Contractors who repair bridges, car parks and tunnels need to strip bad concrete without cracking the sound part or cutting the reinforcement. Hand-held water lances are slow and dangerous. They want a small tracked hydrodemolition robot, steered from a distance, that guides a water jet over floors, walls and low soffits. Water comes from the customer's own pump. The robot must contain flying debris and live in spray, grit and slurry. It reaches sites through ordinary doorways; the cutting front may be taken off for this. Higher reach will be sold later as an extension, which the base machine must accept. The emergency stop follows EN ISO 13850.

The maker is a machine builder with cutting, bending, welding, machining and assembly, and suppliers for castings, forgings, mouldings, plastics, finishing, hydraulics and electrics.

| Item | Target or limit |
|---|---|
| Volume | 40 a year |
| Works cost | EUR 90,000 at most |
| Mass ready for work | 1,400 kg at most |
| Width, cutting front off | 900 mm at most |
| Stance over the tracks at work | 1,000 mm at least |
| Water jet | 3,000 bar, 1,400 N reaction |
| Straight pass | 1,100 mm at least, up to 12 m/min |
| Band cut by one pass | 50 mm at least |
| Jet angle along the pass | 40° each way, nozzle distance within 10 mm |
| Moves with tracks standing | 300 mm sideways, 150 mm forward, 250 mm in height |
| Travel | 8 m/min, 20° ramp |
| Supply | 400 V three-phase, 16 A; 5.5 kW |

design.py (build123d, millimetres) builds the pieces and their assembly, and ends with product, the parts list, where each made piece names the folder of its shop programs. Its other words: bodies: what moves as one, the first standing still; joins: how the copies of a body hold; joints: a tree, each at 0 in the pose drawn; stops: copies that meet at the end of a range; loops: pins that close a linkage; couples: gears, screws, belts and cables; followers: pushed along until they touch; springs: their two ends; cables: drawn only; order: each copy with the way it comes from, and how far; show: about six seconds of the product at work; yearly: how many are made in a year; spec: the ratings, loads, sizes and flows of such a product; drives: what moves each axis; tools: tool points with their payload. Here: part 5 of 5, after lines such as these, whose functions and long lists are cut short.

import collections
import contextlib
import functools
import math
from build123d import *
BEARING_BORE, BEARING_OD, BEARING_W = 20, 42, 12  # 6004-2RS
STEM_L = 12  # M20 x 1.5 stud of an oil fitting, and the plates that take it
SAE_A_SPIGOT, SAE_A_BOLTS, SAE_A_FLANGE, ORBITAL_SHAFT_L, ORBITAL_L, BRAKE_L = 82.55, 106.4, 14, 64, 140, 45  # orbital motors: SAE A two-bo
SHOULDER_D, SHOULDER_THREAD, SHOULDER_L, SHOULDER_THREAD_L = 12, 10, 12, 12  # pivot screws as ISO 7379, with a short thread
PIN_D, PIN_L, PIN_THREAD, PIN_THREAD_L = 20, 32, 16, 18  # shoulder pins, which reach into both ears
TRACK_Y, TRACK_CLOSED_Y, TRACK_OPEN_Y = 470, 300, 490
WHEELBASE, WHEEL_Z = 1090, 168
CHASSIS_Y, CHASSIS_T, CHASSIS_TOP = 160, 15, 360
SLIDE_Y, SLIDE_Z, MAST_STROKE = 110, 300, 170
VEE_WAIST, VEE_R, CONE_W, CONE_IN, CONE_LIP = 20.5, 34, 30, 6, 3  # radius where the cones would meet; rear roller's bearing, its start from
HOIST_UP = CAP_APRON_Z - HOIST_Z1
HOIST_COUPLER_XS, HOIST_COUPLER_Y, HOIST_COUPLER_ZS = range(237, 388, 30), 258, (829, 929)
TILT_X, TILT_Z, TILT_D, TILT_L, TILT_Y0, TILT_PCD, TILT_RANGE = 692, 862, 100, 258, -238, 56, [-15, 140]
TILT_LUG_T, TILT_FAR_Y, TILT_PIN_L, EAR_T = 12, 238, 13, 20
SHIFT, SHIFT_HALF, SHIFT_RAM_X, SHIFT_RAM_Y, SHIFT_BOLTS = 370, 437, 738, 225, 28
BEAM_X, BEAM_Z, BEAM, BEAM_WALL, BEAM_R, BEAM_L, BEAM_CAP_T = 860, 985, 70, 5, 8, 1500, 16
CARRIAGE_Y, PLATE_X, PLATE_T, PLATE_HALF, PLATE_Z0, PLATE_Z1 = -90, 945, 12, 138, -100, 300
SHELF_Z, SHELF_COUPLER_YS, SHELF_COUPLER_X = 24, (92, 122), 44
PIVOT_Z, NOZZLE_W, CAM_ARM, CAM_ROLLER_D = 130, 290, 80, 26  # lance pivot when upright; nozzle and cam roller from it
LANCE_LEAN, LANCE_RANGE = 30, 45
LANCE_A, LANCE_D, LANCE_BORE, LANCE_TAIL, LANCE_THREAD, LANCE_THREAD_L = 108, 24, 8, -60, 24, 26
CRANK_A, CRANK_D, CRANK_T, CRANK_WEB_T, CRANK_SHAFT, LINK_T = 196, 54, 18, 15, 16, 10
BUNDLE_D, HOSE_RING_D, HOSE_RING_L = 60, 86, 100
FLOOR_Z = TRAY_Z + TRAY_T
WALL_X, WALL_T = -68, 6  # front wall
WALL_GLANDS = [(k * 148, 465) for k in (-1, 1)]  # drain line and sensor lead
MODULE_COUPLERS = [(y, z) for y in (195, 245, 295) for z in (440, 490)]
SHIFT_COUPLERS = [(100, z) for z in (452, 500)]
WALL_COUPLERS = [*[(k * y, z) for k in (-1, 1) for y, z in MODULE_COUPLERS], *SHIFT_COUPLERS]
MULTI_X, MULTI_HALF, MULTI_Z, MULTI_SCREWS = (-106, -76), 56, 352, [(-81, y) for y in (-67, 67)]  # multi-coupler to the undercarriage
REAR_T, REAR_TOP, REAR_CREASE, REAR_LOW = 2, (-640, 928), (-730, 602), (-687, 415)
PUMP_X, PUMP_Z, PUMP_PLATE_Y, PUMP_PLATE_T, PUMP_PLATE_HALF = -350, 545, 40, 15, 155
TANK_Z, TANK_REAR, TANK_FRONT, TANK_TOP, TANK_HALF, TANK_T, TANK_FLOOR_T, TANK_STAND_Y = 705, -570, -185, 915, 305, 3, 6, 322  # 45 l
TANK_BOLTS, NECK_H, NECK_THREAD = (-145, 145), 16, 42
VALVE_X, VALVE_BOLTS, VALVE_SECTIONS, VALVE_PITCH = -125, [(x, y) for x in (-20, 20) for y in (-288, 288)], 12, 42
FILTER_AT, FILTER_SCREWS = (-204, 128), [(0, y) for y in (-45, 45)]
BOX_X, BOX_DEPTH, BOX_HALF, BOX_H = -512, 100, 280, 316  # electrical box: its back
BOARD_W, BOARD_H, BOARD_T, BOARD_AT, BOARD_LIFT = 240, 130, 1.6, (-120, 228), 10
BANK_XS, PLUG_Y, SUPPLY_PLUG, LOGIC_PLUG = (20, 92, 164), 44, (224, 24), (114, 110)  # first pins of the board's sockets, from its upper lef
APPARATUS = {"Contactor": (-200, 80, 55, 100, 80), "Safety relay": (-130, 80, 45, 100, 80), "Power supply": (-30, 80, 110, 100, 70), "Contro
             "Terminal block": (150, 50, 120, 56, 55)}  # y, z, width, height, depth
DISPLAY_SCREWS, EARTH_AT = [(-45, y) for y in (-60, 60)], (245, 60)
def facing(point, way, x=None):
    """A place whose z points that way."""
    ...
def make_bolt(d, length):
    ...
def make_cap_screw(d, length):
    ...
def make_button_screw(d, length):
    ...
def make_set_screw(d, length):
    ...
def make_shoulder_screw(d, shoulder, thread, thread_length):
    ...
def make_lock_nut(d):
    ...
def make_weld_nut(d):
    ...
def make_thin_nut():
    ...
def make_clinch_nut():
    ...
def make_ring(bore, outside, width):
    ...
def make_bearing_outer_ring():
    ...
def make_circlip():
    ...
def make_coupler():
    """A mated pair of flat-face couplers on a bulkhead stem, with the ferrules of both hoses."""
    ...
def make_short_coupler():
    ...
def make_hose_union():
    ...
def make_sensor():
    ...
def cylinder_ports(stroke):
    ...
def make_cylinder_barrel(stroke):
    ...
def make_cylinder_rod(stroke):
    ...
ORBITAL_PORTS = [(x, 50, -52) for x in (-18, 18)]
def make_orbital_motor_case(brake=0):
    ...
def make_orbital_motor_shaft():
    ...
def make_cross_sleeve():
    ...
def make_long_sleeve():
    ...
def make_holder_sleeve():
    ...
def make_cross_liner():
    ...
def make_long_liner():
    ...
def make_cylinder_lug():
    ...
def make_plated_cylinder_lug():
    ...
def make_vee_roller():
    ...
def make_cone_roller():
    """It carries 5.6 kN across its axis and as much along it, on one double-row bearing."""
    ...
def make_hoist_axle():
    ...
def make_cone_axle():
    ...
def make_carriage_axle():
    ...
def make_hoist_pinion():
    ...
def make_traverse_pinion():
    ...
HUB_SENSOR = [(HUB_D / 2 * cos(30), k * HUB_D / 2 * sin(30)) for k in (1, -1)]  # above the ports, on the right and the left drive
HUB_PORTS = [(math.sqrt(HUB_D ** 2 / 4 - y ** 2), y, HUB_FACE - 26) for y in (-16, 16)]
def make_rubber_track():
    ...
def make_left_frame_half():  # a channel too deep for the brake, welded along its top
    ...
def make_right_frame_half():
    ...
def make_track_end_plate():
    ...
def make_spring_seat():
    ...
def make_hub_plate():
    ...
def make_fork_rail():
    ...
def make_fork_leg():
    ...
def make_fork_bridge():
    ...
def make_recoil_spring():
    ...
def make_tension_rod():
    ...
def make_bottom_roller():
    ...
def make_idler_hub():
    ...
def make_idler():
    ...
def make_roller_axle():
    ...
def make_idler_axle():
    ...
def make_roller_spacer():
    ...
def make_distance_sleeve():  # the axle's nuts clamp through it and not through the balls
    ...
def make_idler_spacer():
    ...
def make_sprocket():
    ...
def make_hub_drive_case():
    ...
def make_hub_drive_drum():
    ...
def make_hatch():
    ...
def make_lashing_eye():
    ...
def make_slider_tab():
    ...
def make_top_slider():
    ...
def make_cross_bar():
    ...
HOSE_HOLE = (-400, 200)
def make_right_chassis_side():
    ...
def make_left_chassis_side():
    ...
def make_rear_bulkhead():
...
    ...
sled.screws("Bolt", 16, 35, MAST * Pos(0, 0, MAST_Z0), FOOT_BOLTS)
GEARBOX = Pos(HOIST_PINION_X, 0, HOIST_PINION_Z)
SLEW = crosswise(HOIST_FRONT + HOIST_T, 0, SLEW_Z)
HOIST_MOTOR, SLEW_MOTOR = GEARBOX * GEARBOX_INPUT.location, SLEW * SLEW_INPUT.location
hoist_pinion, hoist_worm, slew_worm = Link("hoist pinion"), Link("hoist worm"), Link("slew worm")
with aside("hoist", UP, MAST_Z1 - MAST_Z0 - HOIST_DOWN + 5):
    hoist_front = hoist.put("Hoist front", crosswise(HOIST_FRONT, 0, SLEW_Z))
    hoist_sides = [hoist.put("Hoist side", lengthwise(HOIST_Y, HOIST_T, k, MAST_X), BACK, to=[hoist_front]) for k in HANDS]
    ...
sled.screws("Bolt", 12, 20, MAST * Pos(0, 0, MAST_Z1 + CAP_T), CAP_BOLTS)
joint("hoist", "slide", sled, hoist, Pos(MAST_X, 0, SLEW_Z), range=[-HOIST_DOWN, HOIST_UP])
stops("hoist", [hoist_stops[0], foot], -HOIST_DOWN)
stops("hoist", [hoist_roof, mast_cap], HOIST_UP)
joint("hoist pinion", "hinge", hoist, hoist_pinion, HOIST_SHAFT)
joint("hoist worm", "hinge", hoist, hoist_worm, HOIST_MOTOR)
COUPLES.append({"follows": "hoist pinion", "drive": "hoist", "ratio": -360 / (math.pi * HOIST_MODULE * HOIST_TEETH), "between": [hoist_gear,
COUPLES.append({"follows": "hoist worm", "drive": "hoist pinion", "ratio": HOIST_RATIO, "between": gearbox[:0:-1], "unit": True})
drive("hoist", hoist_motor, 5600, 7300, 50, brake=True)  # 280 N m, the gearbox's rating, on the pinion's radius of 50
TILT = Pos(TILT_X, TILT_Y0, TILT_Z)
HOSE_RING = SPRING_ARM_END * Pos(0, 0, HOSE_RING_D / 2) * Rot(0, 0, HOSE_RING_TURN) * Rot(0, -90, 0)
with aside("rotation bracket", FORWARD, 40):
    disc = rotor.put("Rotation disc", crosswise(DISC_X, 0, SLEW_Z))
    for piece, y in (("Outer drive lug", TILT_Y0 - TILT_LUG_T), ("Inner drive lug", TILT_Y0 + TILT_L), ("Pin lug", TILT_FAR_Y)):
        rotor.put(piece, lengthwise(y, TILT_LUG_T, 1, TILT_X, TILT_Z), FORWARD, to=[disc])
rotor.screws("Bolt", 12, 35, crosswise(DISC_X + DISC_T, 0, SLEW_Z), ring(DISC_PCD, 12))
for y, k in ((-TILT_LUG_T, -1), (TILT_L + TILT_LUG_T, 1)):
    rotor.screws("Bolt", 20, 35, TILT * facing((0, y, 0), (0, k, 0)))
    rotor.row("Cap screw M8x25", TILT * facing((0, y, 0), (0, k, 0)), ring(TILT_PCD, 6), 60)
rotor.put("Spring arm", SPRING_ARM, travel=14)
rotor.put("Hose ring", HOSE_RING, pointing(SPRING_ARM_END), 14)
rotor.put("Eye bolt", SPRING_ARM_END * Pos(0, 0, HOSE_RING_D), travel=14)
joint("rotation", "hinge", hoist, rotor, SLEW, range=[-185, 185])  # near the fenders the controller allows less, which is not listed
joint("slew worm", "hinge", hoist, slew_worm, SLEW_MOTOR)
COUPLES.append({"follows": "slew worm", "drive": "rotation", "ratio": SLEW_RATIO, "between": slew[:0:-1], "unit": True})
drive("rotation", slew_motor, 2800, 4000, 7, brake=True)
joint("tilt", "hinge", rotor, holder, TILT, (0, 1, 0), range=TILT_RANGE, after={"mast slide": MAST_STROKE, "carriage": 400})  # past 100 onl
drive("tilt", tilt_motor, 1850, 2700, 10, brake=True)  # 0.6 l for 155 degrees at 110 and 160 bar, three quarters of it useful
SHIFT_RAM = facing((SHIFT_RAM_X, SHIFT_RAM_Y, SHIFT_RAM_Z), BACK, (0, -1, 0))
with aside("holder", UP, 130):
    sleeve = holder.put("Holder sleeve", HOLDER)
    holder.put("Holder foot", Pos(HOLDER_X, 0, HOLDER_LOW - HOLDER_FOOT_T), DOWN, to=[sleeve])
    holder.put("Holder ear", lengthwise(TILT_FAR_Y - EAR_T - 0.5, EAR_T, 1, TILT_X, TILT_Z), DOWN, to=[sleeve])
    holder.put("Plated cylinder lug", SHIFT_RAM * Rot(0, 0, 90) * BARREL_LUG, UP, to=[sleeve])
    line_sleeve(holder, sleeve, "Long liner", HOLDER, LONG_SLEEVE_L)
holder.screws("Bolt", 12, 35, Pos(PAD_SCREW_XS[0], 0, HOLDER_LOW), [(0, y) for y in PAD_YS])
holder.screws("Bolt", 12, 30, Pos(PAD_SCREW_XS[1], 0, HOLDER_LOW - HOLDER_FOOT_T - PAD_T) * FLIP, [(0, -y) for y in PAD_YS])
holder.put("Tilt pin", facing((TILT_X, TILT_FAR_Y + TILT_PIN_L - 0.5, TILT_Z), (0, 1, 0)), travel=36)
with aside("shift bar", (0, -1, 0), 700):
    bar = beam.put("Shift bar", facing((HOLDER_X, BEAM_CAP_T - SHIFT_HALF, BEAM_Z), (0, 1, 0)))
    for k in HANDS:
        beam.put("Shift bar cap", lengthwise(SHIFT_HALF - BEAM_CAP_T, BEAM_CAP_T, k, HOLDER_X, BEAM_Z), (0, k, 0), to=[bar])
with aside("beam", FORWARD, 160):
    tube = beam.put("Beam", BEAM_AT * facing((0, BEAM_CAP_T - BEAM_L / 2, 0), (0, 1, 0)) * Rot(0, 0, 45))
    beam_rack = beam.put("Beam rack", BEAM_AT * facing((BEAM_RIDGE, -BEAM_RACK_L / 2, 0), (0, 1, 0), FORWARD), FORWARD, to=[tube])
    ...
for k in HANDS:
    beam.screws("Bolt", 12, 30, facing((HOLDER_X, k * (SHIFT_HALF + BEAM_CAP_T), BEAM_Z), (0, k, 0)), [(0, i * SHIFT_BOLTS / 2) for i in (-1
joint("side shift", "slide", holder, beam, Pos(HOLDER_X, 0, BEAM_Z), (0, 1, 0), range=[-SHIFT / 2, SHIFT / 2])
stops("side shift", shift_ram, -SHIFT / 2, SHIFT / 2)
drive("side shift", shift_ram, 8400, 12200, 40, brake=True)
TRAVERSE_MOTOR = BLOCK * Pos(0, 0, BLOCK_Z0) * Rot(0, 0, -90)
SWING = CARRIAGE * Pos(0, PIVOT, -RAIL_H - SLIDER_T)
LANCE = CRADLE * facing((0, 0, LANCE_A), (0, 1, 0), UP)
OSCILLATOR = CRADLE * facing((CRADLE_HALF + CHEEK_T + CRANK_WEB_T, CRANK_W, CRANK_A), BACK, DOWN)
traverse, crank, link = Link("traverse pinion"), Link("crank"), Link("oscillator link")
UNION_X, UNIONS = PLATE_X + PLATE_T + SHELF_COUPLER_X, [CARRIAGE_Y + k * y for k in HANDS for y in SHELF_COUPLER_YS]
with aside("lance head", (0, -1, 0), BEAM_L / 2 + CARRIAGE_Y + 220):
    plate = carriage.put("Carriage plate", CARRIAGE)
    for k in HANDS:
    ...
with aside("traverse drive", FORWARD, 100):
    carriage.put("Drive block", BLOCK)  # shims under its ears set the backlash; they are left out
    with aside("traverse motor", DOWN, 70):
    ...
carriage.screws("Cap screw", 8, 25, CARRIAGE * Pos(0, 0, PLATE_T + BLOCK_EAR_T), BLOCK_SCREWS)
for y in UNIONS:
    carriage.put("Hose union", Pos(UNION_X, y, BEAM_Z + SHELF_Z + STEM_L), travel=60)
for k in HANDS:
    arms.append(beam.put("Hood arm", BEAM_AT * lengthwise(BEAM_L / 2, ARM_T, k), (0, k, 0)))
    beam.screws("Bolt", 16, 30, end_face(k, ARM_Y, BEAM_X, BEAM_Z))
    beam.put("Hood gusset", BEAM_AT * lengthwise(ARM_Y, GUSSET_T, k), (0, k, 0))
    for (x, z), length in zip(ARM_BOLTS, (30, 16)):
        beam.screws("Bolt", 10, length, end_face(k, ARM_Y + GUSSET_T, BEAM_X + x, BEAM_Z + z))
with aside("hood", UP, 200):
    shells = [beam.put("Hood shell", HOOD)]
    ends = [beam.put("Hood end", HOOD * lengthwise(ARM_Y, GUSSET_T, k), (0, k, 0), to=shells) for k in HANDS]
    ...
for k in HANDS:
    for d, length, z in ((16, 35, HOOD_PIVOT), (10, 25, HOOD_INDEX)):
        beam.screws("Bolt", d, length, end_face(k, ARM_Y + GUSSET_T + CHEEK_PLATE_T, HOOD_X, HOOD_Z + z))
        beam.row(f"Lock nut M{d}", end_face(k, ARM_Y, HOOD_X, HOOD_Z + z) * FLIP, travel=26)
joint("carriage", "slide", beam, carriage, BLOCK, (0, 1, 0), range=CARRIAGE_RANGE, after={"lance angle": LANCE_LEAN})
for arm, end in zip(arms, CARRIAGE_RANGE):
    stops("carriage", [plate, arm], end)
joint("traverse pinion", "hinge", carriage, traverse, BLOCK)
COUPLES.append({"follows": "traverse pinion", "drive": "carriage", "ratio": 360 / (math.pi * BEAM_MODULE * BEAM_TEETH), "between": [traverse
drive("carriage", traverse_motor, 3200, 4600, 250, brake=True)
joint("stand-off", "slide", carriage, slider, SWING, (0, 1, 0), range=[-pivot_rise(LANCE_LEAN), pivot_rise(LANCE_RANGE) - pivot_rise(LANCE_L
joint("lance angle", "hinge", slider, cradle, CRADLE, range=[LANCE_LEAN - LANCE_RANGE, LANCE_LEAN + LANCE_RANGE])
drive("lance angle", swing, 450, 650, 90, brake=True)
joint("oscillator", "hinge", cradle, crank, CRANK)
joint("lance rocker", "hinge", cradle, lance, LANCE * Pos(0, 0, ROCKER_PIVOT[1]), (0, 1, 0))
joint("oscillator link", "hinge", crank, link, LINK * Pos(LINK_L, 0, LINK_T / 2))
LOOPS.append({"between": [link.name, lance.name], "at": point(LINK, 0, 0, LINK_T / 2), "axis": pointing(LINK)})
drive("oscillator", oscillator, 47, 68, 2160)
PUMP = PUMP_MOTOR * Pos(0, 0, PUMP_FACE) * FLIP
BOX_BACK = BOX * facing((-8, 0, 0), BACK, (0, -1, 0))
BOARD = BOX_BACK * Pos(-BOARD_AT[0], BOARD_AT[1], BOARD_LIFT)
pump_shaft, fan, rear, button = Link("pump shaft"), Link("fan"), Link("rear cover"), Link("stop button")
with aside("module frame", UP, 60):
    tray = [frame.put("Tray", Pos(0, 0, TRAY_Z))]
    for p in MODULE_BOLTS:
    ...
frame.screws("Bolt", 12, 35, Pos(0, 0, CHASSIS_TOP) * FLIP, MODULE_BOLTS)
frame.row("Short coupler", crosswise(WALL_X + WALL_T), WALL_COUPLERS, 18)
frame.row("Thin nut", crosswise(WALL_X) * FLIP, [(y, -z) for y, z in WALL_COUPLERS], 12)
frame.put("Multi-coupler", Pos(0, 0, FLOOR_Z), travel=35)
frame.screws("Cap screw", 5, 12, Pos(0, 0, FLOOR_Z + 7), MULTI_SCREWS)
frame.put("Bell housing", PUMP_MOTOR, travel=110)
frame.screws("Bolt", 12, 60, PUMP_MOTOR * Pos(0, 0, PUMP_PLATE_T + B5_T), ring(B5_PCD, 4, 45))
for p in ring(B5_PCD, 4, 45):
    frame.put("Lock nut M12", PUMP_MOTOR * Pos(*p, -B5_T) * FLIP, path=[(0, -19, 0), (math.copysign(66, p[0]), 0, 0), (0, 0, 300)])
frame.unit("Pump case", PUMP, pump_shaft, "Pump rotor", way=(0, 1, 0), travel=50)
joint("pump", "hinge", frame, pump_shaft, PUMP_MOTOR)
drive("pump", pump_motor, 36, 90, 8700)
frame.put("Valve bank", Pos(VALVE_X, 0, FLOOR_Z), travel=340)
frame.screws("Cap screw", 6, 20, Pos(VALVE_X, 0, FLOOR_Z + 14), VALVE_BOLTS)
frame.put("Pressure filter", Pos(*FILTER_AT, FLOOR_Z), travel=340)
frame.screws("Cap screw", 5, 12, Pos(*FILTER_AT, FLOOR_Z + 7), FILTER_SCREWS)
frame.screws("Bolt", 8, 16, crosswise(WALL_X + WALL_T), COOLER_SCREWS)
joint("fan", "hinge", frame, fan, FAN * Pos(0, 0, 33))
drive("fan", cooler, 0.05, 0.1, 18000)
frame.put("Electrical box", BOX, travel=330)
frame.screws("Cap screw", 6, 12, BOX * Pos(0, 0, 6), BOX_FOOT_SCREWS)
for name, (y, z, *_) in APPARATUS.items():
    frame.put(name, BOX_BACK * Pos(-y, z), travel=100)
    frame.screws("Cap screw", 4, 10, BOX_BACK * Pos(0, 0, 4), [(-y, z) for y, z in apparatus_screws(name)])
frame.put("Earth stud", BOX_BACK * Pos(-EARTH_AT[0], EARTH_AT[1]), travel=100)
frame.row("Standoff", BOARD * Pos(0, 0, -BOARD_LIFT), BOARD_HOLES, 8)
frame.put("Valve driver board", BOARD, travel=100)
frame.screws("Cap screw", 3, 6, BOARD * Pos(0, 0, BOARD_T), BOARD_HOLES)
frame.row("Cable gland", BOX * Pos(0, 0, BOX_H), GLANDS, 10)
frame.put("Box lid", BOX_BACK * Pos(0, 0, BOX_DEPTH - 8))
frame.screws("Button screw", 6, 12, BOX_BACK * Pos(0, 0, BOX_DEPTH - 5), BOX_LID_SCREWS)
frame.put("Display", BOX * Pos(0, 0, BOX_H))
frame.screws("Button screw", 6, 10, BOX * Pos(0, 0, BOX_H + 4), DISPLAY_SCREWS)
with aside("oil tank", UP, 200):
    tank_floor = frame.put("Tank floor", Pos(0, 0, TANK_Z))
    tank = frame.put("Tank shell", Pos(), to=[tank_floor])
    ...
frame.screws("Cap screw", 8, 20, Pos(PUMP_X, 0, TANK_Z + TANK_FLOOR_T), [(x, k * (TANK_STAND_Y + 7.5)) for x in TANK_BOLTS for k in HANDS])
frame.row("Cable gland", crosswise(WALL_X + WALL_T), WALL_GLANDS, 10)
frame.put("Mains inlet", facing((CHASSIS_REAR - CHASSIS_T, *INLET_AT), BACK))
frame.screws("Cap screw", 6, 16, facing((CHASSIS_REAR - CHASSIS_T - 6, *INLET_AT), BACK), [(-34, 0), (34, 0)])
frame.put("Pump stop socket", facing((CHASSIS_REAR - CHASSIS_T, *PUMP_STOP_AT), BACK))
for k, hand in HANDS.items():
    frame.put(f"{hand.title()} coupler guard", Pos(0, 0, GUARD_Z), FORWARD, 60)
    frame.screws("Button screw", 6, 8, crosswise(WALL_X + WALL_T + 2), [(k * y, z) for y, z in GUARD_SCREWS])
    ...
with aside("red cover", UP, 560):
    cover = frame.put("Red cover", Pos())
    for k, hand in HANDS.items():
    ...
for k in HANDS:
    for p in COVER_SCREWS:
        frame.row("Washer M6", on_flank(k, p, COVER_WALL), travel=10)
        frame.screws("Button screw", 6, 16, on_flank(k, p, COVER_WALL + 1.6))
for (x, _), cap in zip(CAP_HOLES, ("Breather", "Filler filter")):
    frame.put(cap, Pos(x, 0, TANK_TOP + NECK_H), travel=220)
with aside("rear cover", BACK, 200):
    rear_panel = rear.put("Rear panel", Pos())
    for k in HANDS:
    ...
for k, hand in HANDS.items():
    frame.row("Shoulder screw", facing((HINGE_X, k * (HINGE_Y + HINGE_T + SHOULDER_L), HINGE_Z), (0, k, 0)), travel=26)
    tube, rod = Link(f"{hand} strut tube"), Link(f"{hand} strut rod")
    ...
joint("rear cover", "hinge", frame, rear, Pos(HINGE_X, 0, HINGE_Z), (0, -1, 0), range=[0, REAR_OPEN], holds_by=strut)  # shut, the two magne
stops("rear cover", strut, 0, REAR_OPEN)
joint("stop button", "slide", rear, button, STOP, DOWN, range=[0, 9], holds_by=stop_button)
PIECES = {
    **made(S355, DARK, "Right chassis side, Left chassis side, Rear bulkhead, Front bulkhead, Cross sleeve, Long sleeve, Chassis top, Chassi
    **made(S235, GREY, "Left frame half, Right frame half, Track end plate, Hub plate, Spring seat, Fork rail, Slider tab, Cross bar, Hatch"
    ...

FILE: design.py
# Supply: 400 V three-phase, 16 A, from the mains inlet to the fused terminal block in the box; its earth goes to the stud in the box, which is bolted to the frame.
#   400 V 11 A: motor starter to the pump motor, by the motor lead; the safety relay drops its coil.
#   24 V 20 A: power supply to the safety relay, the controller, the display and the valve driver board.
#   Stop button: two break contacts to the safety relay, which cuts the starter and the board's coil supply.
#   Water pump: the relay's two free contacts open its stop circuit, by a branch of the stop button's lead to the socket at the rear.
#   Valve driver board: 24 low-side outputs of 0.75 A, two for each of the twelve valve sections (9 A with all at work), and a socket for the fan (0.6 A), by the valve lead.
#     Sections: two tracks, two spreads, mast slide, hoist, rotation, tilt, side shift, carriage, lance angle, oscillator.
#     The track and carriage brakes are lifted by their motors' oil; lock valves hold the cylinders and actuators.
#   Sensors on track drives, hoist gearbox, slew drive, swing actuator and carriage motor: 24 V 20 mA each, to the controller by the sensor lead and its branches.
# Oil: up to 35 l/min, 110 bar at work and 160 at most, held to the motor's 5.5 kW; from the pump through the filter to the valve bank, back through the cooler to the tank.
CABLES = []


def run(d, *stations, finish="black rubber"):
    """Stations are (link, point) or (link, point, direction)."""
    spots = [Vector(*s[1]) for s in stations]
    ways = [(b - a).normalized() for a, b in zip(spots, spots[1:])]
    ways = [Vector(*s[2]) if len(s) > 2 else ways[max(n - 1, 0)] + ways[min(n, len(ways) - 1)] for n, s in enumerate(stations)]
    CABLES.append({"d": d, "finish": finish, "through": [[s[0].name, [round(v, 1) for v in p], [round(v, 3) for v in w.normalized()]] for s, p, w in zip(stations, spots, ways)]})


def port(link, place, at, way, arriving=True):
    """A hose's end on a port that opens that way."""
    return link, point(place, *at), pointing(place, [-v if arriving else v for v in way])


LEFT, RIGHT = (0, 1, 0), (0, -1, 0)
GLAND_X, GLAND_TOP = BOX_X + GLANDS[0][0], FLOOR_Z + BOX_H + 22
gland = lambda n: (frame, (GLAND_X, GLANDS[n][1], GLAND_TOP - 30), UP)
above_gland = lambda n: (frame, (GLAND_X, GLANDS[n][1], GLAND_TOP + 2), UP)


def terminal(name, across, way, deep=30):
    """A screw terminal on top of a unit in the box."""
    y, z, _, h, _ = APPARATUS[name]
    return frame, point(BOX_BACK, -y - across, z + h / 2, deep), way


def socket(x, y, way):
    """One of the board's sockets."""
    return frame, point(BOARD, x - BOARD_W / 2, BOARD_H / 2 - y, BOARD_T + 10), way


def in_box(y, z, deep, way):
    return frame, point(BOX_BACK, -y, z, deep), way


# ---- wiring in the box
run(7, terminal("Terminal block", -50, UP, 28), in_box(60, 128, 66, RIGHT), in_box(-160, 166, 66, RIGHT), terminal("Contactor", 14, DOWN, 52))
run(6, terminal("Terminal block", -54, UP, 16), in_box(60, 108, 34, RIGHT), in_box(34, 150, 46, RIGHT), terminal("Power supply", 40, DOWN, 44))
run(4, terminal("Terminal block", 50, UP), in_box(224, 108, 20, LEFT), in_box(EARTH_AT[0], EARTH_AT[1] + 20, 7, DOWN), finish="#9bb520 plastic")
run(5, terminal("Power supply", -44, UP), in_box(-95, 152, 30, RIGHT), terminal("Safety relay", 14, DOWN), finish="blue plastic")
run(5, terminal("Power supply", 20, UP), in_box(14, 200, 34, UP), in_box(46, 298, 34, LEFT), terminal("Controller", -80, DOWN, 20), finish="blue plastic")
run(4, terminal("Safety relay", -14, UP), in_box(-165, 150, 30, RIGHT), terminal("Contactor", 16, DOWN), finish="blue plastic")
run(6, terminal("Safety relay", 0, UP, 44), in_box(-170, 215, 46, (0, -0.6, 1)), socket(*SUPPLY_PLUG, FORWARD), finish="blue plastic")
run(5, terminal("Controller", -66, UP, 24), in_box(56, 296, 50, RIGHT), in_box(-40, 205, 48, (0, -1, -0.4)), socket(*LOGIC_PLUG, FORWARD), finish="grey plastic")
VALVE_LOOM = in_box(20, 252, 68, LEFT)
for x in (*BANK_XS, SUPPLY_PLUG[0]):
    run(6, socket(x, PLUG_Y, BACK), in_box(BOARD_AT[0] + BOARD_W / 2 - x + 30, 250, 60, LEFT), VALVE_LOOM, finish="grey plastic")

# ---- leads in the module
gland_in = lambda n, way: (frame, gland(n)[1], way)
run(12, (frame, (-688, 0, 328), UP), (frame, (-688, 0, 380), UP), (frame, (-676, 100, 520), UP), (frame, (-666, 130, 700), UP), (frame, (-630, 130, 762), FORWARD), (frame, above_gland(2)[1], DOWN), gland_in(2, DOWN),
    in_box(140, 160, 72, DOWN), terminal("Terminal block", 0, DOWN, 34), finish="orange rubber")
run(12, terminal("Contactor", -10, UP, 56), in_box(-204, 220, 76, UP), gland(0), above_gland(0), (frame, (GLAND_X + 14, -248, 766), RIGHT), (frame, (GLAND_X, -296, 724), DOWN), (frame, (-555, -296, 686), FORWARD),
    (frame, (-270, -296, 686), FORWARD), (frame, (-205, -190, 672), LEFT), (frame, (-205, -110, 605), DOWN))
run(12, VALVE_LOOM, in_box(165, 252, 60, LEFT), gland(4), above_gland(4), (frame, (GLAND_X, 252, 764), LEFT), (frame, (GLAND_X, 296, 724), DOWN), (frame, (-555, 296, 686), FORWARD), (frame, (-200, 296, 686), FORWARD),
    (frame, (VALVE_X, VALVE_YS[-1], 616), DOWN))
sensor_plug = lambda y, way: (frame, (MULTI_SCREWS[0][0], y, FLOOR_Z + 7), way)
through_wall = lambda n: [(frame, (x, *WALL_GLANDS[n]), FORWARD) for x in (WALL_X - 4, WALL_X + WALL_T + 24)]
run(8, (frame, point(BOX_BACK, -GLANDS[3][1], 250, APPARATUS["Controller"][4]), BACK), gland(3), above_gland(3), (frame, (GLAND_X, 236, 790), LEFT), (frame, (GLAND_X, 310, 724), DOWN), (frame, (-555, 310, 672), FORWARD),
    (frame, (-200, 310, 672), FORWARD), (frame, (-84, 300, 600), DOWN), (frame, (-84, 240, 530), RIGHT), (frame, (-84, 90, 530), RIGHT), sensor_plug(15, DOWN))
run(8, sensor_plug(40, UP), (frame, (-86, 75, 474), LEFT), (frame, (-86, 125, 474), LEFT), *through_wall(1), (frame, (60, 170, 465), FORWARD), (frame, (165, 262, 478)))
run(6, (frame, point(BOX_BACK, -70, 225, APPARATUS["Controller"][4]), BACK), in_box(30, 228, 82, RIGHT), in_box(-125, 262, 80, RIGHT), gland(1), above_gland(1), (frame, (GLAND_X - 6, -116, 800), LEFT))
run(6, terminal("Safety relay", -14, UP, 56), in_box(-235, 200, 58, (0, -0.4, 1)), gland(5), above_gland(5), (frame, (-620, -238, 742), BACK), (frame, (-642, -234, 690), DOWN), (frame, (-642, -190, 440), LEFT),
    (rear, (-650, -90, 500), UP), (rear, (-640, -10, REAR_CREASE[1]), LEFT))
run(5, (frame, (-642, -190, 440), LEFT), (frame, (-676, PUMP_STOP_AT[0], 385), DOWN), (frame, (-676, PUMP_STOP_AT[0], PUMP_STOP_AT[1] + 13), DOWN))
run(5, (frame, (VALVE_X, VALVE_YS[8], 616), UP), (frame, (VALVE_X, 60, 660), RIGHT))
run(10, (frame, (VALVE_X + 26, -185, 440), FORWARD), *through_wall(0), (frame, (60, -170, 465), FORWARD), (frame, (165, -262, 478)))  # the motors' drain line

# ---- oil in the module
run(40, (frame, (*SUCTION_AT, TANK_Z - NECK_H - UNION_L), DOWN), port(frame, PUMP, (0, 104, PUMP_PLATE_Y + PUMP_FACE - SUCTION_AT[1]), LEFT))
FILTER = Pos(*FILTER_AT, FLOOR_Z + 36)
run(18, (frame, (PUMP_X + 42, 270, PUMP_Z), FORWARD), (frame, (FILTER_AT[0] - 20, 262, 480), DOWN), port(frame, FILTER, (0, 34, 0), LEFT))
run(18, port(frame, FILTER, (32, 0, 0), FORWARD, False), (frame, (VALVE_X - 32, FILTER_AT[1], FLOOR_Z + 36), FORWARD))
run(18, (frame, (VALVE_X - 32, VALVE_YS[0], 500), BACK), (frame, (-200, -231, 560), UP), (frame, (VALVE_X, -150, 660), LEFT), (frame, (VALVE_X, -70, 646), LEFT))
run(20, (frame, (-165, 30, 636), DOWN), (frame, (-186, 6, 606)), (frame, (*RETURN_AT, TANK_Z - NECK_H - UNION_L), UP))
for y, z in WALL_COUPLERS:
    run(10, (frame, (VALVE_X + 26, max(-268, min(y, 268)), z), FORWARD), (frame, (WALL_X - 10, y, z), FORWARD))

# ---- oil to the undercarriage
UNDER_VALVES = VALVE_X + 25
for k in HANDS:
    hub = Pos(0, k * TRACK_Y, 0) * facing((-WHEELBASE / 2, 0, WHEEL_Z), (0, k, 0), FORWARD)
    for n, at in enumerate(HUB_PORTS):
        y = k * (31 + 12 * n)
        run(10, (frame, (UNDER_VALVES, y, MULTI_Z), DOWN), (frame, (UNDER_VALVES, y, 335), DOWN), (frame, (-136, y, SLIDE_Z), BACK), (frame, (-290, y, 270)),
            (frame, (HOSE_HOLE[0] + 12 * n - 6, k * CHASSIS_Y, HOSE_HOLE[1]), (0, k, 0)), (TRACKS[k], (-395, k * 360, point(hub, *at)[2]), (0, k, 0)), port(TRACKS[k], hub, at, FORWARD))
    y = k * 37  # the drive's pulse sensor
    run(5, (frame, (UNDER_VALVES + 9, y, MULTI_Z), DOWN), (frame, (UNDER_VALVES + 9, y, 340), DOWN), (frame, (-136, y, SLIDE_Z + 11), BACK), (frame, (-290, y, 284)),
        (frame, (HOSE_HOLE[0], k * CHASSIS_Y, HOSE_HOLE[1] + 13), (0, k, 0)), (TRACKS[k], (-395, k * 360, WHEEL_Z + 40), (0, k, 0)), port(TRACKS[k], hub, (*HUB_SENSOR[k > 0], HUB_PORTS[0][2]), FORWARD))
for ram, stroke, ys in ((SPREAD_RAMS[-1], SPREAD_STROKE, (50, -50)), (SPREAD_RAMS[1], SPREAD_STROKE, (-40, 40))):
    for y, at in zip(ys, cylinder_ports(stroke)):
        x, end_y, _ = point(ram, *at)
        out = math.copysign(1, pointing(ram, LEFT)[0])
        run(8, (frame, (VALVE_X + 40, y, MULTI_Z), DOWN), (frame, (VALVE_X + 42, y, 290), DOWN), (frame, (x + 14 * out - 20, end_y, 240), FORWARD) if out > 0 else (frame, (x - 45, end_y, 215), DOWN),
            *[(frame, (x + 50, end_y, 208), DOWN)] * (out > 0), port(frame, ram, at, LEFT))
for y, at in zip((18, 6), cylinder_ports(MAST_STROKE)):
    x = point(MAST_RAM, *at)[0]
    run(8, (frame, (VALVE_X + 42, y, MULTI_Z), DOWN), *[(frame, (-56, 24, 338), (1, 0.5, 0))] * (x > 0), (frame, (x - 20, y + 34, 338), FORWARD), (frame, (x, 62, 318), DOWN), port(frame, MAST_RAM, at, LEFT))

# ---- bundles from the module to the hoist
COUPLER_LOW, COUPLER_TOP = HOIST_COUPLER_ZS[0] + STEM_L - 44, HOIST_COUPLER_ZS[0] + STEM_L + 150
for k in HANDS:
    start, end = (165, k * 262, 478), (300, k * 262, 700)
    if k < 0:
        run(BUNDLE_D, (frame, start, (0.5, 0, 1)), (frame, (130, k * 275, 640)), (sled, (125, k * 280, 830)), (sled, (165, k * 310, 930)), (hoist, (215, k * 312, 790)), (hoist, end, (1, 0, -0.4)), finish="black plastic")
    else:
        run(BUNDLE_D, (frame, start, FORWARD), (sled, (300, k * 280, 510)), (sled, (400, k * 290, 560)), (hoist, (415, k * 280, 660)), (hoist, end, (-1, 0, 0.5)), finish="black plastic")
    for n, ((y, z), x) in enumerate(zip(MODULE_COUPLERS, HOIST_COUPLER_XS)):
        shade = "#b3170f rubber" if n == 3 else "black rubber"
        run(13, (frame, (WALL_X + WALL_T + 122, k * y, z), FORWARD), (frame, (start[0] + 5, start[1] + k * (y - 245) / 4, start[2] + (z - 465) / 2), (1, 0, 0.5)), finish=shade)
        run(13, (hoist, (end[0] + (x - 312) / 4, end[1], end[2]), UP), (hoist, (x, k * HOIST_COUPLER_Y, COUPLER_LOW), UP), finish=shade)
for y, z in SHIFT_COUPLERS:
    run(10, (frame, (WALL_X + WALL_T + 122, y, z), FORWARD), (frame, (125, 150, z + 4)), (frame, (165, 250, 478 + (z - 476) / 2), (0.5, 1, 0)))

# ---- hoist and slew motors, tilt and side shift
for x, at in zip(HOIST_COUPLER_XS[4:], ORBITAL_PORTS):
    y = point(HOIST_MOTOR, *at)[1]
    run(12, (hoist, (x, HOIST_COUPLER_Y, COUPLER_TOP), UP), (hoist, (x + 40, 200, 1065)), (hoist, (430 + y / 2 + 12, 150, 1014), DOWN), (hoist, (420, 130, 880), DOWN),
        (hoist, (345, 85 if y > 0 else 100, 830 if y > 0 else 800)), (hoist, (326, y + 40, 813 if y > 0 else 780), RIGHT), port(hoist, HOIST_MOTOR, at, LEFT))
for x, at in zip(HOIST_COUPLER_XS[2:4], ORBITAL_PORTS):
    z = point(SLEW_MOTOR, *at)[2]
    run(12, (hoist, (x, HOIST_COUPLER_Y, COUPLER_TOP), UP), (hoist, (x + 90, 235, 1095), FORWARD), (hoist, (540, 200, 960), DOWN), (hoist, (545, 150, 668 + (z - 735) / 3), RIGHT),
        (hoist, (600, -120, 668 + (z - 735) / 3)), (hoist, (650, -176, z - 40), UP), port(hoist, SLEW_MOTOR, at, LEFT))
for x, y in zip(HOIST_COUPLER_XS, (TILT_L - 40, TILT_L - 70)):
    run(10, (hoist, (x, HOIST_COUPLER_Y, COUPLER_TOP), UP), (hoist, (x + 110, 250, 1140), FORWARD), (hoist, (600, 150, 1100)), (rotor, (655, 70, 985), DOWN), (holder, (644, y + TILT_Y0 + 20, 925)),
        port(holder, TILT, (-35, y, 36), (-1, 0, 1)))
for at in cylinder_ports(SHIFT):
    y = point(SHIFT_RAM, *at)[1]
    run(8, (hoist, (415, 280, 660), UP), (hoist, (460, 250, 1000), UP), (hoist, (560, 215, 1120)), (holder, (680, y + 30, 1135)), port(holder, SHIFT_RAM, at, LEFT))
RING_AT, RING_WAY = point(HOSE_RING, 0, 0, 0), Vector(*pointing(HOSE_RING))
RING_WAY = tuple(RING_WAY * math.copysign(1, RING_WAY.X))
ring_end = lambda k: (rotor, [a + k * w * HOSE_RING_L / 2 for a, w in zip(RING_AT, RING_WAY)], RING_WAY)
LOOP_START, LOOP_END = (304, -270, 1122), (1150, -170, 802)

run(BUNDLE_D, (hoist, LOOP_START, BACK), (hoist, (204, -300, 1072)), (hoist, (177, -370, 931)), (hoist, (262, -455, 795)), ring_end(-1), ring_end(1), (rotor, (800, -660, 555)),
    (beam, (1027, -600, 528)), (beam, (1172, -420, 588)), (carriage, (1226, -250, 705)), (carriage, LOOP_END, (-0.7, 0.4, 0.6)), finish="black plastic")
for n, x in enumerate(HOIST_COUPLER_XS):
    run(12, (hoist, (x, -HOIST_COUPLER_Y, COUPLER_TOP), UP), *[(hoist, (x + 6, -HOIST_COUPLER_Y - 4, 1070), UP)] * (n > 2), (hoist, (LOOP_START[0] - 25 * max(3 - n, 0), -270, 1118 - 12 * max(3 - n, 0)), BACK if n > 2 else (-0.4, 0, 1)))

# ---- lance head
for y in UNIONS:
    run(13, (carriage, LOOP_END, (-0.7, 0.4, 0.6)), (carriage, (UNION_X + 30, (3 * y + LOOP_END[1]) / 4, 880)), (carriage, (UNION_X, y, BEAM_Z + SHELF_Z + STEM_L - 58), UP))
for at in ORBITAL_PORTS:
    run(13, (carriage, LOOP_END, (-0.7, 0.4, 0.6)), port(carriage, TRAVERSE_MOTOR, at, LEFT))
for y, at in zip(UNIONS[:2], OSCILLATOR_PORTS):
    run(13, (carriage, (UNION_X, y, BEAM_Z + SHELF_Z + STEM_L + 34), UP), (carriage, (UNION_X + 90, y - 10, 1085), FORWARD), (carriage, (1215, y + 60, 1062 + at[1] / 2), LEFT), (carriage, (1205, 20, 1020 + at[1] / 2), LEFT),
        (cradle, point(OSCILLATOR, 0, at[1], at[2] - 50)), port(cradle, OSCILLATOR, at, DOWN))
for y, (_, _, z) in zip(UNIONS[2:], SWING_PORTS):
    x, edge = point(SWING, 0, 0, z)[0], CARRIAGE_Y + PLATE_HALF + 30
    run(10, (carriage, (UNION_X, y, BEAM_Z + SHELF_Z + STEM_L + 34), UP), (carriage, (UNION_X - 30, edge, 1100 - z / 5), BACK), (carriage, (x + 20, edge - 10, 1112)), (carriage, (x, CARRIAGE_Y + 100, 1118), RIGHT),
        port(slider, SWING, (38, 0, z), FORWARD))

# ---- sensor leads
run(5, port(hoist, GEARBOX * facing(GEARBOX_SENSOR, RIGHT), (0, 0, 30), UP, False), (hoist, (442, -150, 1014), UP), (hoist, (400, -220, 1080)), (hoist, LOOP_START, BACK))
run(5, port(hoist, SLEW * facing(SLEW_SENSOR, FORWARD), (0, 0, 30), UP, False), (hoist, (500, 250, 680)), (hoist, (400, 250, 700), BACK), (hoist, (300, 262, 700), BACK))
run(5, port(slider, SWING * facing(SWING_CASE_THREADS[0][2], DOWN), (0, 0, 30), UP, False), (carriage, (760, CARRIAGE_Y - 120, 1160), RIGHT), (carriage, (900, CARRIAGE_Y - 175, 1110), FORWARD),
    (carriage, (1050, CARRIAGE_Y - 150, 960), DOWN), (carriage, LOOP_END, (0.7, -0.4, -0.6)))
run(5, port(carriage, TRAVERSE_MOTOR, (0, 43, -112), LEFT, False), (carriage, LOOP_END, (0.7, -0.4, -0.6)))


def copies(part, name):
    return [place * part for place in PLACES[name]]


if __name__ == "__main__":
    assembly = Compound(children=[
        *copies(make_right_chassis_side(), "Right chassis side"),  # Right chassis side
        *copies(make_rear_bulkhead(), "Rear bulkhead"),  # Rear bulkhead
        *copies(make_front_bulkhead(), "Front bulkhead"),  # Front bulkhead
        *copies(make_left_chassis_side(), "Left chassis side"),  # Left chassis side
        *copies(make_cross_sleeve(), "Cross sleeve"),  # Cross sleeve
        *copies(make_long_sleeve(), "Long sleeve"),  # Long sleeve
        *copies(make_cylinder_lug(), "Cylinder lug"),  # Cylinder lug
        *copies(make_chassis_top(), "Chassis top"),  # Chassis top
        *copies(make_chassis_rear(), "Chassis rear"),  # Chassis rear
        *copies(make_chassis_nose(), "Chassis nose"),  # Chassis nose
        *copies(make_strut_lug(), "Strut lug"),  # Strut lug
        *copies(make_fender_stay(), "Fender stay"),  # Fender stay
        *copies(make_cross_liner(), "Cross liner"),  # Cross liner
        *copies(make_long_liner(), "Long liner"),  # Long liner
        *copies(make_cylinder_barrel(SPREAD_STROKE), "Spread cylinder barrel"),  # Spread cylinder barrel
        *copies(make_cylinder_rod(SPREAD_STROKE), "Spread cylinder rod"),  # Spread cylinder rod
        *copies(make_shoulder_screw(PIN_D, PIN_L, PIN_THREAD, PIN_THREAD_L), "Cylinder pin"),  # Cylinder pin
        *copies(make_right_frame_half(), "Right frame half"),  # Right frame half
        *copies(make_left_frame_half(), "Left frame half"),  # Left frame half
        *copies(make_track_end_plate(), "Track end plate"),  # Track end plate
        *copies(make_hub_plate(), "Hub plate"),  # Hub plate
        *copies(make_spring_seat(), "Spring seat"),  # Spring seat
        *copies(make_fork_rail(), "Fork rail"),  # Fork rail
        *copies(make_slider_tab(), "Slider tab"),  # Slider tab
        *copies(make_lashing_eye(), "Lashing eye"),  # Lashing eye
        *copies(make_cross_bar(), "Cross bar"),  # Cross bar
        *copies(make_top_slider(), "Top slider"),  # Top slider
        *copies(make_fork_bridge(), "Fork bridge"),  # Fork bridge
        *copies(make_fork_leg(), "Fork leg"),  # Fork leg
        *copies(make_tension_rod(), "Tension rod"),  # Tension rod
        *copies(make_recoil_spring(), "Recoil spring"),  # Recoil spring
        *copies(make_idler(), "Idler"),  # Idler
        *copies(make_idler_hub(), "Idler hub"),  # Idler hub
        *copies(make_ring(BEARING_BORE, 27, BEARING_W), "Bearing inner ring"),  # Bearing inner ring
        *copies(make_bearing_outer_ring(), "Bearing outer ring"),  # Bearing outer ring
        *copies(make_idler_spacer(), "Idler spacer"),  # Idler spacer
        *copies(make_idler_axle(), "Idler axle"),  # Idler axle
        *copies(make_bottom_roller(), "Bottom roller"),  # Bottom roller
        *copies(make_distance_sleeve(), "Distance sleeve"),  # Distance sleeve
        *copies(make_roller_spacer(), "Roller spacer"),  # Roller spacer
        *copies(make_roller_axle(), "Roller axle"),  # Roller axle
        *copies(make_ring(17, 50, 3), "Large washer M16"),  # Large washer M16
        *copies(make_hatch(), "Hatch"),  # Hatch
        *copies(make_hub_drive_case(), "Hub drive case"),  # Hub drive case
        *copies(make_hub_drive_drum(), "Hub drive drum"),  # Hub drive drum
        *copies(make_sprocket(), "Sprocket"),  # Sprocket
        *copies(make_rubber_track(), "Rubber track"),  # Rubber track
        *copies(make_belly_plate(), "Belly plate"),  # Belly plate
        *copies(make_cylinder_barrel(MAST_STROKE), "Mast cylinder barrel"),  # Mast cylinder barrel
        *copies(make_cylinder_rod(MAST_STROKE), "Mast cylinder rod"),  # Mast cylinder rod
        *copies(make_sled_web(), "Sled web"),  # Sled web
        *copies(make_sled_deck(), "Sled deck"),  # Sled deck
        *copies(make_sled_bar(), "Sled bar"),  # Sled bar
        *copies(make_plated_cylinder_lug(), "Plated cylinder lug"),  # Plated cylinder lug
        *copies(make_right_fender(), "Right fender"),  # Right fender
        *copies(make_left_fender(), "Left fender"),  # Left fender
        *copies(make_mast_foot(), "Mast foot"),  # Mast foot
        *copies(make_mast_post(), "Mast post"),  # Mast post
        *copies(make_mast_rung(), "Mast rung"),  # Mast rung
        *copies(make_hoist_rack(), "Hoist rack"),  # Hoist rack
        *copies(make_mast_ear(), "Mast ear"),  # Mast ear
        *copies(make_hose_hook(), "Hose hook"),  # Hose hook
        *copies(make_hoist_front(), "Hoist front"),  # Hoist front
        *copies(make_hoist_side(), "Hoist side"),  # Hoist side
        *copies(make_hoist_roof(), "Hoist roof"),  # Hoist roof
        *copies(make_hoist_stop(), "Hoist stop"),  # Hoist stop
        *copies(make_coupler_bar(), "Coupler bar"),  # Coupler bar
        *copies(make_gearbox_case(), "Gearbox case"),  # Gearbox case
        *copies(make_gearbox_wheel(), "Gearbox wheel"),  # Gearbox wheel
        *copies(make_worm(125), "Gearbox worm"),  # Gearbox worm
        *copies(make_orbital_motor_case(), "Orbital motor case"),  # Orbital motor case
        *copies(make_orbital_motor_shaft(), "Orbital motor shaft"),  # Orbital motor shaft
        *copies(make_orbital_motor_case(BRAKE_L), "Carriage motor case"),  # Carriage motor case
        *copies(make_orbital_motor_shaft(), "Carriage motor shaft"),  # Carriage motor shaft
        *copies(make_sensor(), "Sensor"),  # Sensor
        *copies(make_slew_case(), "Slew drive case"),  # Slew drive case
        *copies(make_slew_ring(), "Slew drive ring"),  # Slew drive ring
        *copies(make_worm(235), "Slew drive worm"),  # Slew drive worm
        *copies(make_vee_roller(), "Vee roller"),  # Vee roller
        *copies(make_hoist_axle(), "Hoist axle"),  # Hoist axle
        *copies(make_circlip(), "Circlip"),  # Circlip
        *copies(make_cone_roller(), "Cone roller"),  # Cone roller
        *copies(make_ring(BEARING_BORE, 29, CONE_W), "Wheel bearing inner ring"),  # Wheel bearing inner ring
        *copies(make_ring(29.6, BEARING_OD, CONE_W), "Wheel bearing outer ring"),  # Wheel bearing outer ring
        *copies(make_cone_axle(), "Cone axle"),  # Cone axle
        *copies(make_coupler(), "Coupler"),  # Coupler
        *copies(make_hose_guide_bar(), "Hose guide bar"),  # Hose guide bar
        *copies(make_hoist_pinion(), "Hoist pinion"),  # Hoist pinion
        *copies(make_mast_cap(), "Mast cap"),  # Mast cap
        *copies(make_rotation_disc(), "Rotation disc"),  # Rotation disc
        *copies(make_outer_drive_lug(), "Outer drive lug"),  # Outer drive lug
        *copies(make_inner_drive_lug(), "Inner drive lug"),  # Inner drive lug
        *copies(make_pin_lug(), "Pin lug"),  # Pin lug
        *copies(make_tilt_case(), "Tilt actuator case"),  # Tilt actuator case
        *copies(make_tilt_shaft(), "Tilt actuator shaft"),  # Tilt actuator shaft
        *copies(make_spring_arm(), "Spring arm"),  # Spring arm
        *copies(make_hose_ring(), "Hose ring"),  # Hose ring
        *copies(make_eye_bolt(), "Eye bolt"),  # Eye bolt
        *copies(make_holder_sleeve(), "Holder sleeve"),  # Holder sleeve
        *copies(make_holder_foot(), "Holder foot"),  # Holder foot
        *copies(make_holder_ear(), "Holder ear"),  # Holder ear
        *copies(make_shoulder_screw(25, TILT_PIN_L, 20, EAR_T), "Tilt pin"),  # Tilt pin
        *copies(make_shift_bar(), "Shift bar"),  # Shift bar
        *copies(make_shift_bar_cap(), "Shift bar cap"),  # Shift bar cap
        *copies(make_beam(), "Beam"),  # Beam
        *copies(make_beam_rack(), "Beam rack"),  # Beam rack
        *copies(make_beam_cap(), "Beam cap"),  # Beam cap
        *copies(make_beam_bracket(), "Beam bracket"),  # Beam bracket
        *copies(make_shift_lug(), "Shift lug"),  # Shift lug
        *copies(make_cylinder_barrel(SHIFT), "Shift cylinder barrel"),  # Shift cylinder barrel
        *copies(make_cylinder_rod(SHIFT), "Shift cylinder rod"),  # Shift cylinder rod
        *copies(make_carriage_plate(), "Carriage plate"),  # Carriage plate
        *copies(make_carriage_guard(), "Carriage guard"),  # Carriage guard
        *copies(make_union_shelf(), "Union shelf"),  # Union shelf
        *copies(make_return_cam(), "Return cam"),  # Return cam
        *copies(make_profile_rail(), "Profile rail"),  # Profile rail
        *copies(make_rail_block(), "Rail block"),  # Rail block
        *copies(make_carriage_axle(), "Carriage axle"),  # Carriage axle
        *copies(make_standoff_slider(), "Standoff slider"),  # Standoff slider
        *copies(make_swing_case(), "Swing actuator case"),  # Swing actuator case
        *copies(make_swing_shaft(), "Swing actuator shaft"),  # Swing actuator shaft
        *copies(make_cradle_back(), "Cradle back"),  # Cradle back
        *copies(make_cam_follower(), "Cam follower"),  # Cam follower
        *copies(make_ring(10.5, 30, 2.5), "Large washer M10"),  # Large washer M10
        *copies(make_motor_cheek(), "Motor cheek"),  # Motor cheek
        *copies(make_ring(SHOULDER_D, 14.06, LINK_T), "Bush"),  # Bush
        *copies(make_plain_cheek(), "Plain cheek"),  # Plain cheek
        *copies(make_oscillator_case(), "Oscillator motor case"),  # Oscillator motor case
        *copies(make_oscillator_shaft(), "Oscillator motor shaft"),  # Oscillator motor shaft
        *copies(make_crank_web(), "Crank web"),  # Crank web
        *copies(make_crank_hub(), "Crank hub"),  # Crank hub
        *copies(make_motor_spacer(), "Motor spacer"),  # Motor spacer
        *copies(make_motor_shroud(), "Motor shroud"),  # Motor shroud
        *copies(make_oscillator_link(), "Oscillator link"),  # Oscillator link
        *copies(make_lance_holder(), "Lance holder"),  # Lance holder
        *copies(make_shoulder_screw(SHOULDER_D, SHOULDER_L, SHOULDER_THREAD, SHOULDER_THREAD_L), "Shoulder screw"),  # Shoulder screw
        *copies(make_splash_disc(), "Splash disc"),  # Splash disc
        *copies(make_lance(), "Lance"),  # Lance
        *copies(make_nozzle_cap(), "Nozzle cap"),  # Nozzle cap
        *copies(make_nozzle(), "Nozzle"),  # Nozzle
        *copies(make_drive_block(), "Drive block"),  # Drive block
        *copies(make_traverse_pinion(), "Traverse pinion"),  # Traverse pinion
        *copies(make_hose_union(), "Hose union"),  # Hose union
        *copies(make_water_elbow(), "Water elbow"),  # Water elbow
        *copies(make_dust_cap(), "Dust cap"),  # Dust cap
        *copies(make_hood_arm(), "Hood arm"),  # Hood arm
        *copies(make_hood_gusset(), "Hood gusset"),  # Hood gusset
        *copies(make_hood_shell(), "Hood shell"),  # Hood shell
        *copies(make_hood_end(), "Hood end"),  # Hood end
        *copies(make_hood_hanger(), "Hood hanger"),  # Hood hanger
        *copies(make_end_flap(), "End flap"),  # End flap
        *copies(make_end_strip(), "End strip"),  # End strip
        *copies(make_backing_strip(), "Backing strip"),  # Backing strip
        *copies(make_front_flap(), "Front flap"),  # Front flap
        *copies(make_long_strip(), "Long strip"),  # Long strip
        *copies(make_rear_flap(), "Rear flap"),  # Rear flap
        *copies(make_tray(), "Tray"),  # Tray
        *copies(make_front_wall(), "Front wall"),  # Front wall
        *copies(make_pump_plate(), "Pump plate"),  # Pump plate
        *copies(make_tank_stand(), "Tank stand"),  # Tank stand
        *copies(make_tray_hinge(), "Tray hinge"),  # Tray hinge
        *copies(make_short_coupler(), "Short coupler"),  # Short coupler
        *copies(make_thin_nut(), "Thin nut"),  # Thin nut
        *copies(make_multi_coupler(), "Multi-coupler"),  # Multi-coupler
        *copies(make_pump_motor_case(), "Pump motor case"),  # Pump motor case
        *copies(make_pump_motor_rotor(), "Pump motor rotor"),  # Pump motor rotor
        *copies(make_coupling(), "Coupling"),  # Coupling
        *copies(make_bell_housing(), "Bell housing"),  # Bell housing
        *copies(make_pump_case(), "Pump case"),  # Pump case
        *copies(make_pump_rotor(), "Pump rotor"),  # Pump rotor
        *copies(make_valve_bank(), "Valve bank"),  # Valve bank
        *copies(make_pressure_filter(), "Pressure filter"),  # Pressure filter
        *copies(make_oil_cooler(), "Oil cooler"),  # Oil cooler
        *copies(make_cooler_fan(), "Cooler fan"),  # Cooler fan
        *copies(make_electrical_box(), "Electrical box"),  # Electrical box
        *copies(make_apparatus("Contactor"), "Contactor"),  # Contactor
        *copies(make_apparatus("Safety relay"), "Safety relay"),  # Safety relay
        *copies(make_apparatus("Power supply"), "Power supply"),  # Power supply
        *copies(make_apparatus("Controller"), "Controller"),  # Controller
        *copies(make_apparatus("Terminal block"), "Terminal block"),  # Terminal block
        *copies(make_earth_stud(), "Earth stud"),  # Earth stud
        *copies(make_standoff(), "Standoff"),  # Standoff
        *copies(make_valve_driver_board(), "Valve driver board"),  # Valve driver board
        *copies(make_gland(), "Cable gland"),  # Cable gland
        *copies(make_box_lid(), "Box lid"),  # Box lid
        *copies(make_display(), "Display"),  # Display
        *copies(make_tank_floor(), "Tank floor"),  # Tank floor
        *copies(make_tank_shell(), "Tank shell"),  # Tank shell
        *copies(make_tank_end(), "Tank end"),  # Tank end
        *copies(make_tank_neck(), "Tank neck"),  # Tank neck
        *copies(make_magnet_bracket(), "Magnet bracket"),  # Magnet bracket
        *copies(make_tank_union(32), "Suction union"),  # Suction union
        *copies(make_tank_union(19), "Return union"),  # Return union
        *copies(make_drain_plug(), "Drain plug"),  # Drain plug
        *copies(make_pot_magnet(), "Pot magnet"),  # Pot magnet
        *copies(make_mains_inlet(), "Mains inlet"),  # Mains inlet
        *copies(make_pump_stop_socket(), "Pump stop socket"),  # Pump stop socket
        *copies(make_right_coupler_guard(), "Right coupler guard"),  # Right coupler guard
        *copies(make_side_panel(), "Side panel"),  # Side panel
        *copies(make_clinch_nut(), "Clinch nut"),  # Clinch nut
        *copies(make_left_coupler_guard(), "Left coupler guard"),  # Left coupler guard
        *copies(make_red_cover(), "Red cover"),  # Red cover
        *copies(make_right_louvre(), "Right louvre"),  # Right louvre
        *copies(make_louvre_brow(), "Louvre brow"),  # Louvre brow
        *copies(make_left_louvre(), "Left louvre"),  # Left louvre
        *copies(make_ring(6.4, 12, 1.6), "Washer M6"),  # Washer M6
        *copies(make_breather(), "Breather"),  # Breather
        *copies(make_filler_filter(), "Filler filter"),  # Filler filter
        *copies(make_rear_panel(), "Rear panel"),  # Rear panel
        *copies(make_rear_wing(), "Rear wing"),  # Rear wing
        *copies(make_stop_pocket(), "Stop pocket"),  # Stop pocket
        *copies(make_stop_body(), "Stop button body"),  # Stop button body
        *copies(make_stop_head(), "Stop button head"),  # Stop button head
        *copies(make_stop_contacts(), "Stop button contacts"),  # Stop button contacts
        *copies(make_display_lid(), "Display lid"),  # Display lid
        *copies(make_cover_hinge(), "Cover hinge"),  # Cover hinge
        *copies(make_strut_tube(), "Gas strut tube"),  # Gas strut tube
        *copies(make_strut_rod(), "Gas strut rod"),  # Gas strut rod
        *copies(make_bolt(8, 16), "Bolt M8x16"),  # Bolt M8x16
        *copies(make_bolt(8, 20), "Bolt M8x20"),  # Bolt M8x20
        *copies(make_bolt(8, 25), "Bolt M8x25"),  # Bolt M8x25
        *copies(make_bolt(8, 35), "Bolt M8x35"),  # Bolt M8x35
        *copies(make_bolt(10, 16), "Bolt M10x16"),  # Bolt M10x16
        *copies(make_bolt(10, 20), "Bolt M10x20"),  # Bolt M10x20
        *copies(make_bolt(10, 25), "Bolt M10x25"),  # Bolt M10x25
        *copies(make_bolt(10, 30), "Bolt M10x30"),  # Bolt M10x30
        *copies(make_bolt(10, 35), "Bolt M10x35"),  # Bolt M10x35
        *copies(make_bolt(12, 20), "Bolt M12x20"),  # Bolt M12x20
        *copies(make_bolt(12, 30), "Bolt M12x30"),  # Bolt M12x30
        *copies(make_bolt(12, 35), "Bolt M12x35"),  # Bolt M12x35
        *copies(make_bolt(12, 60), "Bolt M12x60"),  # Bolt M12x60
        *copies(make_bolt(16, 30), "Bolt M16x30"),  # Bolt M16x30
        *copies(make_bolt(16, 35), "Bolt M16x35"),  # Bolt M16x35
        *copies(make_bolt(20, 35), "Bolt M20x35"),  # Bolt M20x35
        *copies(make_button_screw(5, 16), "Button screw M5x16"),  # Button screw M5x16
        *copies(make_button_screw(6, 8), "Button screw M6x8"),  # Button screw M6x8
        *copies(make_button_screw(6, 10), "Button screw M6x10"),  # Button screw M6x10
        *copies(make_button_screw(6, 12), "Button screw M6x12"),  # Button screw M6x12
        *copies(make_button_screw(6, 16), "Button screw M6x16"),  # Button screw M6x16
        *copies(make_button_screw(6, 25), "Button screw M6x25"),  # Button screw M6x25
        *copies(make_button_screw(8, 16), "Button screw M8x16"),  # Button screw M8x16
        *copies(make_button_screw(8, 20), "Button screw M8x20"),  # Button screw M8x20
        *copies(make_button_screw(8, 25), "Button screw M8x25"),  # Button screw M8x25
        *copies(make_cap_screw(3, 6), "Cap screw M3x6"),  # Cap screw M3x6
        *copies(make_cap_screw(4, 10), "Cap screw M4x10"),  # Cap screw M4x10
        *copies(make_cap_screw(5, 12), "Cap screw M5x12"),  # Cap screw M5x12
        *copies(make_cap_screw(5, 16), "Cap screw M5x16"),  # Cap screw M5x16
        *copies(make_cap_screw(5, 20), "Cap screw M5x20"),  # Cap screw M5x20
        *copies(make_cap_screw(6, 12), "Cap screw M6x12"),  # Cap screw M6x12
        *copies(make_cap_screw(6, 16), "Cap screw M6x16"),  # Cap screw M6x16
        *copies(make_cap_screw(6, 20), "Cap screw M6x20"),  # Cap screw M6x20
        *copies(make_cap_screw(8, 20), "Cap screw M8x20"),  # Cap screw M8x20
        *copies(make_cap_screw(8, 25), "Cap screw M8x25"),  # Cap screw M8x25
        *copies(make_cap_screw(8, 35), "Cap screw M8x35"),  # Cap screw M8x35
        *copies(make_cap_screw(10, 30), "Cap screw M10x30"),  # Cap screw M10x30
        *copies(make_cap_screw(12, 25), "Cap screw M12x25"),  # Cap screw M12x25
        *copies(make_cap_screw(12, 30), "Cap screw M12x30"),  # Cap screw M12x30
        *copies(make_lock_nut(5), "Lock nut M5"),  # Lock nut M5
        *copies(make_lock_nut(8), "Lock nut M8"),  # Lock nut M8
        *copies(make_lock_nut(10), "Lock nut M10"),  # Lock nut M10
        *copies(make_lock_nut(12), "Lock nut M12"),  # Lock nut M12
        *copies(make_lock_nut(16), "Lock nut M16"),  # Lock nut M16
        *copies(make_lock_nut(20), "Lock nut M20"),  # Lock nut M20
        *copies(make_set_screw(6, 8), "Set screw M6x8"),  # Set screw M6x8
        *copies(make_set_screw(6, 16), "Set screw M6x16"),  # Set screw M6x16
        *copies(make_set_screw(6, 20), "Set screw M6x20"),  # Set screw M6x20
        *copies(make_set_screw(8, 12), "Set screw M8x12"),  # Set screw M8x12
        *copies(make_set_screw(10, 25), "Set screw M10x25"),  # Set screw M10x25
        *copies(make_weld_nut(8), "Weld nut M8"),  # Weld nut M8
        *copies(make_weld_nut(12), "Weld nut M12"),  # Weld nut M12
    ])

product = {
    "name": "Hydrodemolition robot",
    "yearly": 40,
    "pieces": PIECES,
    "bodies": dict(BODIES),
    "joins": JOINS,
    "joints": JOINTS,
    "stops": STOPS,
    "loops": LOOPS,
    "springs": SPRINGS,
    "couples": COUPLES,
    "followers": [{"joint": "stand-off", "between": [cam_roller, plate], "toward": -1}],  # no spring: the return cam keeps the roller there
    "drives": DRIVES,
    "tools": [{"on": nozzle_cap, "at": point(LANCE, 0, 0, NOZZLE_W), "payload_kg": 140}],  # no weight but the jet's reaction of 1400 N
    "cables": CABLES,
    "order": STEPS[0],
    "show": [
        {"move": {"lance angle": LANCE_LEAN + 20, "carriage": -380, "oscillator": 720, "right drive": 60, "left drive": 60, "pump": 1440, "fan": 1440}, "seconds": 1},
        {"move": {"carriage": 540, "lance angle": LANCE_LEAN - 25, "oscillator": 2160, "side shift": 150}, "seconds": 1.5},
        {"move": {"carriage": -CARRIAGE_Y, "lance angle": LANCE_LEAN, "side shift": 0, "mast slide": 150, "tilt": 52, "hoist": HOIST_UP - 3, "right spread": 15, "left spread": 15}, "seconds": 1},
        {"move": {"rotation": -180}, "seconds": 1.5},
        {"move": {"tilt": 2, "right drive": 0, "left drive": 0}, "seconds": 0.7},
        {"move": {"hoist": -200, "carriage": 500, "lance angle": LANCE_LEAN + 20, "oscillator": 3600}, "seconds": 1.3},
    ],
    "spec": {
        "grams": 1254000,
        "volts": 400, "watts": 5500,
        "flows": [{"of": "water", "bar": 3000, "in": point(LANCE, ELBOW_REACH - 4, 0, LANCE_TAIL - ELBOW_DROP), "out": point(LANCE, 0, 0, NOZZLE_W - 2), "bore": 1.5}],
    },
}
